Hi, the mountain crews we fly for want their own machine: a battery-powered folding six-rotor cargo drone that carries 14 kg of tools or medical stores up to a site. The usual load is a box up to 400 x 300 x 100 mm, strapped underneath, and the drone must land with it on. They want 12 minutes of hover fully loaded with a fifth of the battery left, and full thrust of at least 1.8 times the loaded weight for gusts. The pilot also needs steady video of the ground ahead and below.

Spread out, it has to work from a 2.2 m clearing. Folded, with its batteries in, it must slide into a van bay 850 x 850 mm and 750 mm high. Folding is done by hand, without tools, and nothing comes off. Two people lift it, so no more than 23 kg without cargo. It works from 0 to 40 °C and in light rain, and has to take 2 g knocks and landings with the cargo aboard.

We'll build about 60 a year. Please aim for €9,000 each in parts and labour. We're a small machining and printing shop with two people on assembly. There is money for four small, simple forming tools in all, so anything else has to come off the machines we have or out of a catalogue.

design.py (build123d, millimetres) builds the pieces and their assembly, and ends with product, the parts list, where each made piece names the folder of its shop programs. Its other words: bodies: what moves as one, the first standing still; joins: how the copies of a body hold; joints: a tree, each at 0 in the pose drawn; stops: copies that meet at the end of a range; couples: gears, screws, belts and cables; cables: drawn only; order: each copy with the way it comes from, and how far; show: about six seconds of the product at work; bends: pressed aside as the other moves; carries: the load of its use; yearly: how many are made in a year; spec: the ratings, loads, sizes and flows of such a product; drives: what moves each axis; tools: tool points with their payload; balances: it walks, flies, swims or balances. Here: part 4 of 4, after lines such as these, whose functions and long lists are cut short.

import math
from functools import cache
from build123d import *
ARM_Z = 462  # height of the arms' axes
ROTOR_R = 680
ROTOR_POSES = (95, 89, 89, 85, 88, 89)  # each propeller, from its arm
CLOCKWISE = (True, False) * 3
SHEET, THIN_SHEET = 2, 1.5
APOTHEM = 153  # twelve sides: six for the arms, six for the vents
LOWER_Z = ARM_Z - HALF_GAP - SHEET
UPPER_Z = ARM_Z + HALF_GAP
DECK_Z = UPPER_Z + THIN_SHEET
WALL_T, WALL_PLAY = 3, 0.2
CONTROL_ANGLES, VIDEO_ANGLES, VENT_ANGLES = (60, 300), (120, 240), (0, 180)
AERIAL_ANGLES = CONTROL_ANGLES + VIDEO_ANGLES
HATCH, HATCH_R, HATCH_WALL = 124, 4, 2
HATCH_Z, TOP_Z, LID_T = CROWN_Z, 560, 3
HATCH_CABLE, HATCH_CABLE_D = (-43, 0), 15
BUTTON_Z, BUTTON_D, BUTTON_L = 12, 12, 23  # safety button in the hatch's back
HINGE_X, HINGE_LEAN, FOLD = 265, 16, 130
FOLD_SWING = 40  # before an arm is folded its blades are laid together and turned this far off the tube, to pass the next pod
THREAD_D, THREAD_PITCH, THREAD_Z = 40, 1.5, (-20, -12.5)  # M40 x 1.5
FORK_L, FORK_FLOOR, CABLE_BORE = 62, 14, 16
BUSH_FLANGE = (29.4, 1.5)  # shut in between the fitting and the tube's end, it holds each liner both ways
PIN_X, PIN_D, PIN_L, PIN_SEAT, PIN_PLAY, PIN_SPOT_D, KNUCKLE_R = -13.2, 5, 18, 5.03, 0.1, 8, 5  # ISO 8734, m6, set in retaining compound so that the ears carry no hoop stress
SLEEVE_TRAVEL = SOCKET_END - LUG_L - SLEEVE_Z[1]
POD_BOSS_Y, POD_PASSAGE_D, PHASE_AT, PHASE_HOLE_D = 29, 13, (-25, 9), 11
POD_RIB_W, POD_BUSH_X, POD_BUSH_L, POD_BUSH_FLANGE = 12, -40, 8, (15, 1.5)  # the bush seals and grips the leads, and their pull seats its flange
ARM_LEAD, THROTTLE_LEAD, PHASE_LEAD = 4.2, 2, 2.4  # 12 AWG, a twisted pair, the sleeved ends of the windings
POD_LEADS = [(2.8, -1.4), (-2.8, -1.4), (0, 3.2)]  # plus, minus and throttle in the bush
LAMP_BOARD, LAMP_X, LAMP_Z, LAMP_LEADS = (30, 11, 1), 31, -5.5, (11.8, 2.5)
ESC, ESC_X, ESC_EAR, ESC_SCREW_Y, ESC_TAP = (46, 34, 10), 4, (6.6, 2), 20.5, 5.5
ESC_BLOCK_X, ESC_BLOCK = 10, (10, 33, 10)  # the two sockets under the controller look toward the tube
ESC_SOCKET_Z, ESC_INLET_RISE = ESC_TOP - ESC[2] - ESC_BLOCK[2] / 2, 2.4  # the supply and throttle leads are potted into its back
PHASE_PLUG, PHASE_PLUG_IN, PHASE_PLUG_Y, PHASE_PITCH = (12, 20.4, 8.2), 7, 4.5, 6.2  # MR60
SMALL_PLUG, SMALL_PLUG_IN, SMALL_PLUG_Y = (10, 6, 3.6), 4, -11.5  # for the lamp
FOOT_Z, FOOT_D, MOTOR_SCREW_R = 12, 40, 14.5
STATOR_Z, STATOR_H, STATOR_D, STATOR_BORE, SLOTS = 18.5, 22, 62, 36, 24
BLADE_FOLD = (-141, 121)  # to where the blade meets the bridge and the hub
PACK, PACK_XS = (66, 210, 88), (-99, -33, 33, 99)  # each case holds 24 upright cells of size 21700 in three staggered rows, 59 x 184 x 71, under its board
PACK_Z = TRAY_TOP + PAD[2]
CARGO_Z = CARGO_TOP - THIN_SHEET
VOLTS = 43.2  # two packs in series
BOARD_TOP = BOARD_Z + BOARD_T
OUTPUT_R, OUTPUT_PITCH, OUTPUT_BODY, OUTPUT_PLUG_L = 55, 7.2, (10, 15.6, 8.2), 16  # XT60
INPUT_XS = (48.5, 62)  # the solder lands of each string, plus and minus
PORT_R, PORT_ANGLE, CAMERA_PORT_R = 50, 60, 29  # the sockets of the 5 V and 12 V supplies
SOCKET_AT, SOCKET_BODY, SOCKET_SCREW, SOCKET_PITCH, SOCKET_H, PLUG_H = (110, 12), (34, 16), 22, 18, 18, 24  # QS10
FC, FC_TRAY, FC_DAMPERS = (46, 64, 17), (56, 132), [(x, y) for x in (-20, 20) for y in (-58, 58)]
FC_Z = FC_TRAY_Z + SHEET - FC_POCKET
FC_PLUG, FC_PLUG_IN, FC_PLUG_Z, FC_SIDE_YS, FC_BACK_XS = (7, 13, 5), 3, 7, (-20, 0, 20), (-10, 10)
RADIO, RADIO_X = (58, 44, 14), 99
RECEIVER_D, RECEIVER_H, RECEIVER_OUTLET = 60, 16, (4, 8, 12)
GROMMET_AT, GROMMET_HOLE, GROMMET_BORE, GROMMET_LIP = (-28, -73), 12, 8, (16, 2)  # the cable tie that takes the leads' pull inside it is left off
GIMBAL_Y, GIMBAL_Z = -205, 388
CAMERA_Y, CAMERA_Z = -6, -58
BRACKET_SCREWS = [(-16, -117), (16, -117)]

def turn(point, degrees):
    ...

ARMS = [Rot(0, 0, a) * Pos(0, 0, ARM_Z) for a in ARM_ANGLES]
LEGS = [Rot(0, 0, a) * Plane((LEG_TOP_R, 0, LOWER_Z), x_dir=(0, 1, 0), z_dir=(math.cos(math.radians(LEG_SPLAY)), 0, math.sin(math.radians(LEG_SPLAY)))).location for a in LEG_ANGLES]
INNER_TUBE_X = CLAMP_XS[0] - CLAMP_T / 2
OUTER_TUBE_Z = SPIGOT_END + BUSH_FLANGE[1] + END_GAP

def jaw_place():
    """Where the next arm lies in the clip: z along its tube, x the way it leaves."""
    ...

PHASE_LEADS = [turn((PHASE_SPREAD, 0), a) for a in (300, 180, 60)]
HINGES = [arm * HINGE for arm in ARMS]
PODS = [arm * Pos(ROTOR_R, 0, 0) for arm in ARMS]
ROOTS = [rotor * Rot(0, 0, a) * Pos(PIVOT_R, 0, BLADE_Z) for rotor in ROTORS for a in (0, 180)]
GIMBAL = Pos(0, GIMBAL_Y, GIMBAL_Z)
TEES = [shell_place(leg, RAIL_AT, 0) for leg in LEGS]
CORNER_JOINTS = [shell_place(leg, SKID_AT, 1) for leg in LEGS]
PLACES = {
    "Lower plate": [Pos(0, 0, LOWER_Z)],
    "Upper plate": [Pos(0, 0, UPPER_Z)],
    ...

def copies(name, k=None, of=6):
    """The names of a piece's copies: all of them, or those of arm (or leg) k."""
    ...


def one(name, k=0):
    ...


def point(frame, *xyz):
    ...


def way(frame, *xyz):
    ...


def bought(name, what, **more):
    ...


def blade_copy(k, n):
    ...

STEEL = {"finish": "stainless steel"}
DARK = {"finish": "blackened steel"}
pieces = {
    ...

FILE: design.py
    **bought("Clinch nut", "CLINCH M3", **STEEL), **bought("Buckle screw", "ISO7380 M3x8", **STEEL), **bought("Rail screw", "ISO7380 M5x10", **DARK),
    **bought("Rail nut", "ISO7040 M5", **STEEL), **bought("Bar screw", "ISO7380 M3x20", **STEEL),
}

FOLDING = ["Hinge tongue", "Tongue bush", "Arm socket", "Socket dowel", "Tube dowel", "Socket screw", "Outer tube", "Pod base", "Pod dowel", "Pod bush", "Phase bush", "Pod cap", "Pod screw", "Pod cover", "Cover screw", "Lamp lens", "Lamp board",
           "Cover gasket", "Speed controller", "Heat pad", "Phase plug", "Pod plug", "Controller screw", "Stator carrier", "Motor screw", "Stator", "Windings", "Bearing outer ring", "Preload washer"]
SPINNING = ["Bearing inner ring", "Bearing spacer", "Magnet ring", "Bell cap", "Motor shaft", "Shaft shim", "Shaft circlip", "Propeller hub", "Hub screw", "Blade washer", "Wave spring", "Propeller bridge", "Pivot bolt"]
UPWARD, DOWNWARD = [0, 0, 1], [0, 0, -1]


def put(names, source, travel, **more):
    return {"put": names if isinstance(names, list) else [names], "from": source, "travel": travel, **more}


def group(name, steps):
    return {"group": name, "steps": steps}


def first(name):
    return {"put": [name]}


def arm_steps(k):
    """One arm with its hinge and pod, built on the bench."""
    n, hinge, seat = k + 1, HINGES[k], PLACES["Clip bumper"][k]
    out, back, pin_way = way(hinge, 0, 0, 1), way(hinge, 0, 0, -1), way(hinge, 0, 1, 0)
    outer, inner = copies("Bearing outer ring", k), copies("Bearing inner ring", k)
    return [
        # Each bearing is pressed by its tight ring: the upper onto the shaft, the lower into the carrier, and the shaft then into the lower while a mandrel backs its inner ring.
        # The bell is balanced to G 2.5 with epoxy putty inside its rim.
        group(f"bell {n}", [first(one("Bell cap", k)), put(one("Motor shaft", k), UPWARD, 40), put([outer[1], inner[1]], DOWNWARD, 30), put(one("Bearing spacer", k), DOWNWARD, 24),
                            put(one("Magnet ring", k), DOWNWARD, 35)]),
        group(f"motor {n}", [first(one("Stator carrier", k)), put([outer[0], inner[0]], DOWNWARD, 12), put(one("Preload washer", k), UPWARD, 10),
                             put([one("Stator", k), one("Windings", k)], UPWARD, 26), put(f"@bell {n}", UPWARD, 35),
                             put(one("Shaft shim", k), DOWNWARD, 6), put(one("Shaft circlip", k), DOWNWARD, 6)]),
        group(f"cover {n}", [first(one("Pod cover", k)), put(one("Cover gasket", k), UPWARD, 8), put(one("Lamp board", k), UPWARD, 12)]),
        group(f"controller {n}", [first(one("Speed controller", k)), put(one("Heat pad", k), UPWARD, 5)]),
        group(f"pod {n}", [first(one("Pod base", k)), {"put": [one("Pod bush", k)], "path": [way(hinge, 0, 0, 12), [0, 0, -20]]}, put(one("Phase bush", k), UPWARD, 6), put(one("Lamp lens", k), DOWNWARD, 12),
                           put(f"@motor {n}", UPWARD, 10), put(copies("Motor screw", k), DOWNWARD, 30), put(f"@controller {n}", DOWNWARD, 25), put(copies("Controller screw", k), DOWNWARD, 20)]),
        # The adhesive is spread in the socket's bore alone, so that the spigot wipes it away from the sleeve.
        group(f"socket {n}", [first(one("Arm socket", k)), put(one("Lock sleeve", k), back, 10)]),
        group(f"tongue {n}", [first(one("Hinge tongue", k)), put(one("Tongue bush", k), out, 34)]),
        group(f"clip {n}", [first(one("Transport clip", k)), {"put": [one("Clip bumper", k)], "path": [way(seat, 0, 0, -4), way(ARMS[k] * jaw_place().location, 30, 0, 0)]}]),
        group(f"arm {n}", [first(one("Hinge fork", k)), put(one("Sleeve O-ring", k), out, 30), put(one("Hinge bush", k), back, 64), put(f"@tongue {n}", out, 12), put(one("Hinge pin", k), pin_way, 30),
                           put(f"@socket {n}", out, 58), put(one("Socket dowel", k), way(hinge, 1, 0, 0), 14),
                           put(one("Inner tube", k), back, 52), put(one("Outer tube", k), out, 48), put([one("Fork dowel", k), one("Tube dowel", k)], pin_way, 14),
                           put(copies("Fork screw", k) + copies("Socket screw", k), pin_way, 20),
                           put(f"@pod {n}", out, 50), put(one("Pod dowel", k), DOWNWARD, 8), put(one("Pod cap", k), UPWARD, 20), put(copies("Pod screw", k), UPWARD, 18),
                           *({"put": copies(plugs, k), "path": [way(hinge, 0, 0, -PHASE_PLUG_IN - 1), [0, 0, -20]]} for plugs in ("Phase plug", "Pod plug")),
                           put(f"@cover {n}", DOWNWARD, 20), put(copies("Cover screw", k), DOWNWARD, 20),
                           put(one("Clip saddle", k), DOWNWARD, 22), put(one("Saddle dowel", k), DOWNWARD, 8), put(f"@clip {n}", UPWARD, 30), put(copies("Clip screw", k), UPWARD, 16)]),
    ]


def gear_steps():
    steps = []
    for k, leg in enumerate(LEGS):
        steps += [put(one("Leg", k), way(leg, 0, -1, 0), 56), put(one("Leg screw", k), way(leg, 0, 0, 1), 18)]
    for name, frames, bar, pairs in (("Tee", TEES, "Rail", ((0, 1), (2, 3))), ("Corner", CORNER_JOINTS, "Skid", ((0, 3), (1, 2)))):
        for n, pair in enumerate(pairs):
            out = way(frames[pair[0]], 0, 0, 1)
            halves = [[one(f"{name} {half}", k) for k, half in zip(pair, order)] for order in (("back", "front"), ("front", "back"))]
            steps += [put(halves[0], [-v for v in out], 14), put(one(bar, n), out, 24), put(halves[1], out, 14)]
            steps += [put(copies(f"{name} screw", k, 4), way(frames[k], 0, 0, 1), 14) for k in pair]
    return steps + [put(one("Foot", k), way(leg, 0, -1, 0), 48) for k, leg in enumerate(LEGS)]


WALLS = copies("Aerial wall") + copies("Vent wall")


def wall_steps():
    steps, aerials = [], copies("Aerial") + copies("Video aerial")
    for k, a in enumerate(AERIAL_ANGLES + VENT_ANGLES):
        out, inward = ([*turn((side, 0), a), 0] for side in (1, -1))
        aerial = [put(aerials[k], out, 14), put(one("Aerial nut", k), inward, 12)] if k < len(aerials) else []
        steps += [group(f"wall {k + 1}", [first(WALLS[k]), put(one("Vent screen", k), inward, 20), *aerial]), put(f"@wall {k + 1}", UPWARD, 190 if aerial else 56)]
    return steps


# Each speed controller's leads are drawn through the pod's bush and the arm, and then get their keyed plugs at the hub's end. An arm with its pod is the spare part.
# A propeller's blades are paired by moment, and the propeller is balanced to G 6.3.
# Screws that clamp metal on metal and have no lock nut take medium threadlocker: M3 at 1 N m, M4 at 2.5 N m, the posts' M5 at 4 N m, the blades' bolts at 1.5 N m.
order = [
    *(step for k in range(6) for step in arm_steps(k)),
    group("board", [first("Power board-1"), put(copies("Motor socket"), UPWARD, 10)]),
    group("deck", [first("Upper plate-1"), put(copies("Clinch nut")[2:], DOWNWARD, 5)]),
    first("Lower plate-1"), put(copies("Clinch nut")[:2], UPWARD, 5),
    put(copies("Hub spacer"), UPWARD, 10), put(copies("Spacer screw")[:6], DOWNWARD, 12),
    put(copies("Leg mount"), DOWNWARD, 20), put(copies("Mount screw"), UPWARD, 14),
    put(copies("Upper post"), DOWNWARD, 20), put(copies("Post screw")[:4], UPWARD, 14),
    put(copies("Pack socket"), UPWARD, 10), put(copies("Flange screw"), DOWNWARD, 10), put("Grommet-1", UPWARD, 8),
    put(copies("Board standoff"), UPWARD, 10), put(copies("Board screw")[:4], DOWNWARD, 10), put("@board", UPWARD, 20), put(copies("Board screw")[4:], UPWARD, 10),
    put(copies("Lower clamp"), UPWARD, 30), put(copies("Root dowel"), UPWARD, 20), *(put(f"@arm {k + 1}", UPWARD, 40) for k in range(6)), put(copies("Upper clamp"), UPWARD, 30), put(copies("Clamp bolt"), DOWNWARD, 44),
    *({"put": [one("Motor plug", k)], "path": [way(arm, 6.7, 0, 0), [0, 0, 40]]} for k, arm in enumerate(ARMS)), *wall_steps(),
    put("@deck", UPWARD, 20), put(copies("Deck screw") + copies("Spacer screw")[6:], UPWARD, 14),
    group("gimbal", [{"put": ["Gimbal base-1", "Gimbal yoke-1", "Gimbal cradle-1", "Gimbal camera-1"]}, put(copies("Damper")[4:], UPWARD, 8),
                     put("Camera bracket-1", UPWARD, 10), put(copies("Damper screw")[4:], UPWARD, 10)]),
    put("@gimbal", DOWNWARD, 20), put(copies("Bracket screw"), DOWNWARD, 12),
    *gear_steps(),
    put(copies("Post stud"), DOWNWARD, 12), put(copies("Pack fence"), DOWNWARD, 16), put("Battery tray-1", DOWNWARD, 16), put(copies("Lower post"), DOWNWARD, 14),
    *({"put": [clip, liner], "in_place": "opened"} for clip, liner in zip(copies("Rail clip"), copies("Rail clip liner"))),
    put(copies("Rail nut")[:2], [0, -1, 0], 14), put(copies("Rail nut")[2:], [0, 1, 0], 14), put(copies("Rail screw") + copies("Fence screw"), UPWARD, 14), put(copies("Fence nut"), DOWNWARD, 10),
    put(copies("Pack pad") + copies("Fence pad"), UPWARD, 10),
    group("cargo plate", [first("Cargo plate-1"), put(copies("Strap buckle"), UPWARD, 6), put(copies("Buckle screw"), UPWARD, 22),
                          {"put": copies("Cross strap"), "in_place": "threaded"}, {"put": copies("Long strap"), "in_place": "threaded"},
                          put(copies("Lashing strap"), DOWNWARD, 6), put(copies("Strap keeper")[:2], UPWARD, 6), put("Strap keeper-3", DOWNWARD, 6),
                          put("Cross bar-1", DOWNWARD, 12),
                          put(copies("Keeper screw") + copies("Bar screw"), UPWARD, 24), put(copies("Keeper nut"), DOWNWARD, 10)]),
    put("@cargo plate", DOWNWARD, 20), put(copies("Cargo spar"), DOWNWARD, 14), put(copies("Post screw")[4:], DOWNWARD, 40),
    put(copies("Damper")[:4], UPWARD, 8), put("Controller tray-1", UPWARD, 10), put(copies("Damper screw")[:4], UPWARD, 10),
    put(["Flight controller-1", "Control radio-1", "Video radio-1"], UPWARD, 20),
    *(put(plug, way(place, -1, 0, 0), 8) for plug, place in zip(copies("Controller plug"), PLACES["Controller plug"])), put("Canopy seal-1", UPWARD, 12),
    group("canopy", [first("Canopy-1"), put("Hatch-1", UPWARD, 10), put(copies("Hatch screw"), DOWNWARD, 14),
                     put("Arming button-1", [0, 1, 0], 28), put("Button nut-1", [0, -1, 0], 24), put("Satellite receiver-1", UPWARD, 35),
                     put("Hatch nose-1", [0, -1, 0], 20), put(copies("Nose screw"), [0, -1, 0], 36), put("Hatch seal-1", UPWARD, 5), put("Hatch lid-1", UPWARD, 10), put(copies("Lid screw"), UPWARD, 10)]),
    put("@canopy", UPWARD, 50), *(put(copies("Canopy screw", k), way(arm, 1, 0, 0), 14) for k, arm in enumerate(ARMS)),
    *(put([one("Battery pack", k), *copies("Pack end", k, 4)], [math.copysign(1, PACK_XS[k]), 0, 0], 160) for k in (1, 2, 0, 3)), {"put": ["Pack strap-1"], "in_place": "wound"}, put(copies("Pack plug"), DOWNWARD, 14),
    put(copies("Propeller hub"), UPWARD, 10), put(copies("Hub screw"), UPWARD, 16), put(copies("Blade washer"), UPWARD, 6),
    *(group(f"blade {n + 1}", [first(bush), put(blade_copy(n // 2, n % 2), UPWARD, 14)]) for n, bush in enumerate(copies("Blade bush"))),  # each blade is moulded round its bush
    *(put(f"@blade {n + 1}", UPWARD, 20) for n in range(len(ROOTS))),
    put(copies("Wave spring"), UPWARD, 6), put(copies("Propeller bridge"), UPWARD, 8), put(copies("Pivot bolt"), UPWARD, 24),
]

bodies = {"frame": ["Lower plate-1"], "gimbal yoke": ["Gimbal yoke-1"], "gimbal cradle": ["Gimbal cradle-1"], "camera": ["Gimbal camera-1"]}
joints, stops, drives, couples, bends, stowed_blades = [], [], [], [], [], {}
SHOW_TURN = 1440
SLEEVE_TURN = SLEEVE_TRAVEL / THREAD_PITCH * 360
joins = [["Flight controller-1", "Controller tray-1", "glue"], ["Control radio-1", "Upper plate-1", "glue"], ["Video radio-1", "Upper plate-1", "glue"],
         ["Satellite receiver-1", "Hatch-1", "glue"],  # these four units sit on double-sided tape and can be prised off
         ["Hatch-1", "Canopy-1", "glue"],  # bedded in sealant, round its screws too
         ["Hatch seal-1", "Hatch-1", "glue"], ["Canopy seal-1", "Upper plate-1", "glue"], ["Grommet-1", "Lower plate-1", "snap"],
         ["Pack strap-1", "Battery tray-1", "tie"], *([one("Battery pack", k), "Pack strap-1", "tie"] for k in (0, 3)),  # it opens by hook and loop, but is drawn endless
         *([screen, wall, "glue"] for screen, wall in zip(copies("Vent screen"), WALLS)),
         *([pad, fence, "glue"] for pad, fence in zip(copies("Fence pad"), copies("Pack fence"))),
         *([pad, "Battery tray-1", "glue"] for pad in copies("Pack pad")), *([socket, "Power board-1", "solder"] for socket in copies("Motor socket")),
         *([cap, one("Battery pack", k // 2), "glue"] for k, cap in enumerate(copies("Pack end"))),  # as the pack's maker closes its case
         *([nut, "Lower plate-1" if k < len(BRACKET_SCREWS) else "Upper plate-1", "press"] for k, nut in enumerate(copies("Clinch nut"))),
         *([liner, one("Rail", k // 2), "clamp"] for k, liner in enumerate(copies("Rail clip liner"))),
         *([plug, "Flight controller-1", "press"] for plug in copies("Controller plug")),
         *([plug, socket, "press"] for plug, socket in zip(copies("Pack plug") + copies("Motor plug"), copies("Pack socket") + copies("Motor socket")))]  # sprung contacts hold them, and a hand pulls them out

for k in range(len(LEGS)):
    joins += [[one("Leg", k), one(name, k), "clamp"] for name in ("Leg mount", "Tee front", "Tee back", "Corner front", "Corner back")] + [[one("Foot", k), one("Leg", k), "press"]]
    joins += [[one(bar, n), one(f"{name} {half}", k), "clamp"] for name, bar, n in (("Tee", "Rail", k // 2), ("Corner", "Skid", int(k in (1, 2)))) for half in ("front", "back")]

for k, (hinge, pod) in enumerate(zip(HINGES, PODS)):
    n, sign = k + 1, 1 if CLOCKWISE[k] else -1
    bodies[f"arm {n}"] = [c for name in FOLDING for c in copies(name, k)]
    bodies[f"sleeve {n}"] = [one("Lock sleeve", k)]
    bodies[f"rotor {n}"] = [c for name in SPINNING for c in copies(name, k)]
    clip = one("Transport clip", (k - 1) % 6)
    blades_in = {f"blade {n}a": sign * (180 - ROTOR_POSES[k]), f"blade {n}b": -sign * ROTOR_POSES[k]}
    stowed_blades.update({**blades_in, f"rotor {n}": SHOW_TURN + sign * FOLD_SWING})
    joints += [
        {"name": f"fold {n}", "type": "hinge", "on": "frame", "moves": f"arm {n}", "at": point(hinge, PIN_X, 0, 0), "axis": way(hinge, 0, -1, 0), "range": [0, FOLD],
         "after": {f"lock {n}.turn": SLEEVE_TURN, f"rotor {n}": sign * FOLD_SWING, **blades_in}, "holds_by": [one("Lock sleeve", k), one("Hinge fork", k)]},
        {"name": f"lock {n}", "type": "turn-slide", "on": f"arm {n}", "moves": f"sleeve {n}", "at": point(hinge, 0, 0, 0), "axis": way(hinge, 0, 0, 1),
         "range": {"slide": [0, SLEEVE_TRAVEL], "turn": [0, SLEEVE_TURN]}, "holds_by": [one("Sleeve O-ring", k), one("Lock sleeve", k)]},
        {"name": f"rotor {n}", "type": "hinge", "on": f"arm {n}", "moves": f"rotor {n}", "at": point(pod, 0, 0, STATOR_Z), "axis": [0, 0, -sign]}]
    stops += [{"joint": f"fold {n}", "at": 0, "between": [one("Hinge tongue", k), one("Hinge fork", k)]},
              {"joint": f"fold {n}", "at": FOLD, "between": [one("Outer tube", k), clip]},
              {"joint": f"lock {n}.slide", "at": 0, "between": [one("Lock sleeve", k), one("Hinge tongue", k)]},
              {"joint": f"lock {n}.slide", "at": SLEEVE_TRAVEL, "between": [one("Lock sleeve", k), one("Arm socket", k)]}]
    couples.append({"follows": f"lock {n}.slide", "drive": f"lock {n}.turn", "ratio": THREAD_PITCH / 360, "between": [one("Lock sleeve", k), one("Hinge fork", k)]})
    bends.append([one("Clip bumper", (k - 1) % 6), one("Outer tube", k)])
    drives.append({"joint": f"rotor {n}", "by": [one("Stator", k), one("Magnet ring", k)], "rated": 1.8, "peak": 3.3, "speed": 6300 * 6})
    for side, letter in enumerate("ab"):
        bodies[f"blade {n}{letter}"] = [blade_copy(k, side), one("Blade bush", 2 * k + side)]
        joins.append([blade_copy(k, side), one("Blade bush", 2 * k + side), "overmould"])
        joints.append({"name": f"blade {n}{letter}", "type": "hinge", "on": f"rotor {n}", "moves": f"blade {n}{letter}", "at": point(ROOTS[2 * k + side], 0, 0, 0), "axis": [0, 0, sign],
                       "range": list(BLADE_FOLD), "holds_by": [one("Wave spring", 2 * k + side), one("Blade bush", 2 * k + side)]})
    joins += [[one(a, k), one(b, k), how] for a, b, how in (
        ("Inner tube", "Hinge fork", "clamp"), ("Inner tube", "Transport clip", "clamp"), ("Inner tube", "Clip saddle", "clamp"), ("Hinge pin", "Hinge fork", "glue"),
        ("Hinge tongue", "Arm socket", "glue"), ("Socket dowel", "Arm socket", "glue"), ("Outer tube", "Arm socket", "clamp"), ("Outer tube", "Pod base", "clamp"), ("Outer tube", "Pod cap", "clamp"),
        ("Root dowel", "Lower clamp", "glue"), ("Saddle dowel", "Clip saddle", "glue"), ("Fork dowel", "Hinge fork", "glue"), ("Tube dowel", "Arm socket", "glue"), ("Pod dowel", "Pod base", "glue"),
        ("Clip bumper", "Transport clip", "glue"), ("Heat pad", "Speed controller", "glue"), ("Lamp board", "Pod cover", "glue"), ("Cover gasket", "Pod cover", "glue"), ("Stator", "Stator carrier", "glue"),
        ("Magnet ring", "Bell cap", "glue"), ("Motor shaft", "Bell cap", "press"), ("Shaft circlip", "Motor shaft", "snap"), ("Pod bush", "Pod base", "press"), ("Phase bush", "Pod base", "press"),
        ("Hinge bush", "Hinge fork", "glue"), ("Tongue bush", "Hinge tongue", "glue"), ("Lamp lens", "Pod base", "glue"))]  # the lens is bedded in sealant
    joins += [[one("Inner tube", k), clamp, "clamp"] for clamp in copies("Lower clamp", k) + copies("Upper clamp", k)]
    joins += [[plug, one("Speed controller", k), "press"] for plug in copies("Phase plug", k) + copies("Pod plug", k)]
    joins += [[ring, one("Stator carrier", k), how] for ring, how in zip(copies("Bearing outer ring", k), ("press", "glue"))] + [[ring, one("Motor shaft", k), "press"] for ring in copies("Bearing inner ring", k)]

for name, on, moves, axis, limits, fixed, moving in (("pan", "frame", "gimbal yoke", [0, 0, 1], [-90, 90], "Gimbal base-1", "Gimbal yoke-1"),
                                                     ("roll", "gimbal yoke", "gimbal cradle", [0, 1, 0], [-30, 30], "Gimbal yoke-1", "Gimbal cradle-1"),
                                                     ("tilt", "gimbal cradle", "camera", [-1, 0, 0], [-90, 25], "Gimbal cradle-1", "Gimbal camera-1")):
    joints.append({"name": name, "type": "hinge", "on": on, "moves": moves, "at": point(GIMBAL, 0, CAMERA_Y * (name == "tilt"), CAMERA_Z), "axis": axis, "range": limits})
    drives.append({"joint": name, "by": [fixed, moving], "rated": 0.04, "peak": 0.08, "speed": 90})

# Supply rails
# 43.2 V (50.4 V full): two strings of two packs, each through 180 A anti-spark plugs, 8 AWG leads and two 90 A fuses side by side on the power board.
#   116 A in loaded hover, which one string can carry alone, and 352 A for ten seconds. At the compass that current makes 4 uT in hover, 11 at the peak and 5 on one string; the earth makes 50.
#   Each of the six speed controllers hangs on it by a 60 A fuse of its own, an XT60 plug and two 12 AWG wires in its arm (19 A in hover, 59 A peak), and feeds its motor through an MR60 plug.
#   A rotor lifts 56 N at 4,430 rpm and 1.63 N m in loaded hover, and 114 N at 6,300 rpm.
#   The motors have no encoder or brake: the controllers commutate without sensors and brake electrically. Each controller gives its lamp board 12 V, 20 mA.
# 5 V, twice 0.8 A: two converters on the power board, main and reserve, each fed by one string ahead of its fuses and with its own lead to the flight controller; the main lead also carries the current and voltage readings.
#   The flight controller feeds the satellite receiver and reads the button; it sends each speed controller throttle pulses by a twisted pair in the arm.
# 12 V, three times 0.5 A: one converter each for the control radio, the video radio and the gimbal camera, whose motors and encoders are wired inside it.
# Stopping: the button is a safety catch, worked only while the rotors stand. Until it is pressed the output processor sends no pulses, and a speed controller without pulses cuts its motor.
#   The rotors are started and stopped from a distance, by the control radio; its stop command goes to the output processor, which obeys it even if the main one hangs. Pulling the pack plugs isolates the drone.

RED, BLACK_WIRE, SIGNAL, COAX = "#c0281e rubber", "black rubber", "#e0d8c0 rubber", "#b08050 plastic"
EAST, WEST, NORTH, SOUTH = (1, 0, 0), (-1, 0, 0), (0, 1, 0), (0, -1, 0)
HALVES = [Location(), Rot(0, 0, 180)]  # the two halves of the hub are wired alike
FC_SOCKET_Z, RADIO_Z, PORT_Z = FC_Z + FC_PLUG_Z, DECK_Z + RADIO[2] / 2, BOARD_TOP + 7
FC_SOCKET_X, FC_SOCKET_Y = (size / 2 + FC_PLUG[0] - FC_PLUG_IN for size in FC[:2])
RADIO_FACE, RISER_X = RADIO_X - RADIO[0] / 2, 37
PHASE_PLUG_END, SMALL_PLUG_END, ESC_BACK = ESC_BLOCK_X - PHASE_PLUG[0], ESC_BLOCK_X + SMALL_PLUG_IN - SMALL_PLUG[0], ESC_X - ESC[0] / 2
PORT_AT = turn((PORT_R, 0), PORT_ANGLE)
PACK_LEAD, SERIES_LINK = 6.5, 4  # 8 AWG; a varnished hoop of solid copper puts two packs in series
LEAD_PITCH, LEAD_CRESTS = 8, ((74, 8, 473), (80, 4, 482))
COIL_R, COIL_XS, COIL_TURNS, PAIR_PHASE = 9.5, (112, 222), 2, 20  # the slack for the fold lies coiled in the inner tube; the braided sleeve that holds the three leads together through the hinge is left off


def run(frame, *points, body="frame"):
    """Places and directions of a cable, given in a frame."""
    return [[body, point(frame, *at), way(frame, *Vector(*heading).normalized())] for at, heading in points]


def cable(d, finish, *runs):
    return {"d": d, "finish": finish, "through": [p for part in runs for p in part]}


def through_arm(k, phase, lead):
    """From the inner tube's mouth, through the hinge and the pod's bush, into the speed controller."""
    length, steps = COIL_XS[1] - COIL_XS[0], 4 * COIL_TURNS
    coil = []
    for i in range(steps + 1):
        a = phase + 90 * i
        twist = 2 * math.pi * COIL_R * COIL_TURNS * (1 if 0 < i < steps else 0.3)
        coil.append(((COIL_XS[0] + length * i / steps, *turn((COIL_R, 0), a)), (length, *turn((0, twist), a))))
    y, z = lead
    straight = (HINGE_X + 4, HINGE_X + OUTER_TUBE_Z, ROTOR_R + POD_BUSH_X, ROTOR_R + POD_BUSH_X + POD_BUSH_L + POD_BUSH_FLANGE[1])
    return run(ARMS[k], *coil, ((HINGE_X - FORK_FLOOR - BUSH_FLANGE[1], y, z), EAST), ((HINGE_X - 4, y, z), EAST)) + run(
        ARMS[k], *(((x, y, z), EAST) for x in straight), ((ROTOR_R + ESC_BACK, y, z + ESC_INLET_RISE), (3, 0, 1)), body=f"arm {k + 1}")


cables = []
for k, (arm, pod) in enumerate(zip(ARMS, PODS)):
    body, half = f"arm {k + 1}", HALVES[k in (2, 3, 4)]
    for finish, side, lead in zip((RED, BLACK_WIRE), (1, -1), POD_LEADS):
        plug = (OUTPUT_R + OUTPUT_BODY[0] + OUTPUT_PLUG_L, side * OUTPUT_PITCH / 2, BOARD_TOP + OUTPUT_BODY[2] / 2 - ARM_Z)
        cables.append(cable(ARM_LEAD, finish, run(arm, (plug, EAST)), through_arm(k, side * PAIR_PHASE - 90, lead)))
        # The lamp's leads go round the sockets, long enough to lay the cover aside.
        z = ESC_SOCKET_Z + side * 0.6
        across = [((24.5, -4, z), NORTH)] * (side > 0)
        cables.append(cable(1, finish, run(pod, ((SMALL_PLUG_END, SMALL_PLUG_Y + side, ESC_SOCKET_Z), WEST), ((-3, -16, z), SOUTH), ((4, -20.5, z), EAST), ((19, -19, z), (2, 1, 0)), *across,
                                           ((LAMP_X, side * LAMP_LEADS[0], LAMP_Z + LAMP_LEADS[1]), EAST), body=body)))
    y = (0, 4, -4)[k % 3]
    cables.append(cable(THROTTLE_LEAD, SIGNAL, run(half, ((FC_SOCKET_X, y, FC_SOCKET_Z), EAST), ((RISER_X, y, FC_SOCKET_Z - 12), DOWNWARD), ((RISER_X, y, UPPER_Z + 1), DOWNWARD)),
                        run(arm, ((INNER_TUBE_X - 14, 0, 12), (6, 0, -1)), ((INNER_TUBE_X + 4, 0, COIL_R), EAST)), through_arm(k, 90, POD_LEADS[2])))
    for n, lead in enumerate(PHASE_LEADS, -1):
        (x, y), pole = (u + v for u, v in zip(PHASE_AT, lead)), PHASE_PLUG_Y + n * PHASE_PITCH
        cables.append(cable(PHASE_LEAD, "copper", run(pod, ((x, y, STATOR_Z - 3.5), DOWNWARD), ((x, y, 2), DOWNWARD), ((-15, (y + pole) / 2, ESC_SOCKET_Z), (12, pole - y, 0)),
                                                      ((PHASE_PLUG_END, pole, ESC_SOCKET_Z), EAST), body=body)))

for half in HALVES:
    (x, y), top, plug, pins = SOCKET_AT, PACK_Z + PACK[2], LOWER_Z - PLUG_H, LOWER_Z + SHEET + SOCKET_H
    near, far = x - SOCKET_PITCH / 2, x + SOCKET_PITCH / 2
    for n, (pin_x, outer, inner) in enumerate(((near, BLACK_WIRE, RED), (far, RED, BLACK_WIRE))):  # a pack's two leads lie side by side as far as its plug
        side = (n - 0.5) * LEAD_PITCH
        cables.append(cable(PACK_LEAD, outer, run(half, ((x + side, y + 22, top), UPWARD), ((pin_x, y, plug), UPWARD))))
        cables.append(cable(PACK_LEAD, inner, run(half, ((PACK_XS[2] + side, -y - 22, top), UPWARD), (((PACK_XS[2] + x) / 2, -y - 11, top + 25 - side), (4, 1, 0)), ((pin_x, -y, plug), UPWARD))))
    for side, finish, land, crest in zip((-1, 1), (RED, BLACK_WIRE), INPUT_XS, LEAD_CRESTS):  # plus crosses under minus and is tied to it, so that their loop opposes those of the board and the arms
        cables.append(cable(PACK_LEAD, finish, run(half, ((near, side * y, pins), UPWARD), (crest, (-6, -side, 0)), ((land, 0, BOARD_TOP), DOWNWARD))))
    cables.append(cable(SERIES_LINK, "copper", run(half, ((far, y, pins), UPWARD), ((far, 0, pins + y), SOUTH), ((far, -y, pins), DOWNWARD))))
    cables += [
        cable(2.5, BLACK_WIRE, run(half, ((PORT_AT[0], -PORT_AT[1], PORT_Z), UPWARD), ((RISER_X, -22, UPPER_Z + 1), UPWARD), ((RISER_X, -22, FC_SOCKET_Z - 12), UPWARD), ((FC_SOCKET_X, -22, FC_SOCKET_Z), WEST))),
        cable(2, RED, run(half, ((*PORT_AT, PORT_Z), UPWARD), ((40, 14, UPPER_Z - 2), UPWARD), ((50, 14, RADIO_Z), EAST), ((RADIO_FACE, 14, RADIO_Z), EAST))),
        cable(2, SIGNAL, run(half, ((FC_SOCKET_X, 20, FC_SOCKET_Z), EAST), ((RADIO_FACE, 19, RADIO_Z), EAST)))]
    for side in (1, -1):
        window = half * Rot(0, 0, side * AERIAL_ANGLES[0])
        cables.append(cable(2, COAX, run(half, ((RADIO_X - 12, side * RADIO[1] / 2, RADIO_Z), (0, side, 0))),
                            run(window, ((92, -side * 6, DECK_Z), (0.3, side * 0.5, -1)), ((122, 0, ARM_Z), EAST), ((APOTHEM - WALL_T - 7, 0, ARM_Z), EAST))))

WORLD = HALVES[0]
for side, source in ((1, [((0, -CAMERA_PORT_R, PORT_Z), UPWARD), ((-10, -50, PORT_Z + 20), (-1, -2, 0))]),
                     (-1, [((-RADIO_FACE, 8, RADIO_Z), EAST), ((-42, 8, UPPER_Z - 2), (0.1, -0.3, -1)), ((-34, -44, ARM_Z + 10), (0.1, -1, 0))])):
    x, y = GROMMET_AT[0] + side * 1.5, GROMMET_AT[1]
    cables.append(cable(2.5, BLACK_WIRE, run(WORLD, *source, ((x, y, BOARD_TOP), DOWNWARD), ((x, y, LOWER_Z - 6), DOWNWARD), ((x + 10, -122, GIMBAL_Z + 4), (0.3, -1, -0.3)), ((side * 4, GIMBAL_Y + 26, GIMBAL_Z - 3), SOUTH))))

# The two leads from the hatch lie in loops on the deck: they are plugged in with the canopy held 100 mm up, and they leave the controller free on its dampers.
x, y = HATCH_CABLE
sources = ([((-RECEIVER_D / 2 - RECEIVER_OUTLET[0], 0, HATCH_Z + 11), WEST)],
           [((-2.5, HATCH / 2 - BUTTON_L, HATCH_Z + BUTTON_Z), SOUTH), ((-10, 32, HATCH_Z + BUTTON_Z + 3), (-4, -1, 1)), ((-36, 16, HATCH_Z + 18), (-1, -2, 0))])
for n, (d, finish, source, socket) in enumerate(zip((2.5, 2), (BLACK_WIRE, SIGNAL), sources, FC_BACK_XS)):
    cables.append(cable(d, finish, run(WORLD, *source, ((x, y + 3 * n, HATCH_Z), DOWNWARD), ((x - 12, y + 10 + 3 * n, FC_SOCKET_Z + 4 + 3 * n), (-1, 1.5, 0)), ((-68 - 4 * n, 50, FC_SOCKET_Z + 2), NORTH),
                                       ((socket - 28, 80 + 6 * n, FC_SOCKET_Z + 2), EAST), ((socket, FC_SOCKET_Y + 16, FC_SOCKET_Z), SOUTH), ((socket, FC_SOCKET_Y, FC_SOCKET_Z), SOUTH))))


def all_arms(joint, value):
    return {joint.format(n): value for n in range(1, 7)}


product = {
    "name": "Folding six-rotor cargo drone",
    "yearly": 60,
    "pieces": pieces,
    "bodies": bodies,
    "joins": joins,
    "joints": joints,
    "stops": stops,
    "couples": couples,
    "bends": bends,
    "drives": drives,
    "tools": [{"on": "Cargo plate-1", "at": [0, 0, CARGO_Z], "payload_kg": 14}],  # the cargo is strapped up against the spars under the plate
    "balances": True,  # it flies
    "carries": [{"on": copies("Strap keeper")[:2] + copies("Strap buckle"), "newtons": 147}],
    "cables": cables,
    "order": order,
    "show": [
        {"light": True, "seconds": 0.2},
        {"move": {**all_arms("rotor {}", SHOW_TURN / 2), "pan": 60, "roll": 15, "tilt": -60}, "seconds": 1.5, "steady": True},
        {"move": {**all_arms("rotor {}", SHOW_TURN), "pan": -45, "roll": 0, "tilt": 0}, "seconds": 1.5, "steady": True},
        {"move": {**all_arms("lock {}.turn", SLEEVE_TURN), **stowed_blades, "pan": 0}, "seconds": 1.2},
        {"move": all_arms("fold {}", FOLD), "seconds": 2}],
    "spec": {"grams": 18000, "size": [None, None, TOP_Z], "volts": VOLTS, "watts": 5000,  # in loaded hover
             "loads": [{"on": "Pod base-1", "newtons": 120, "way": UPWARD, "at": point(PODS[0], 0, 0, FOOT_Z)}]},  # a rotor's peak thrust, with a little to spare
}
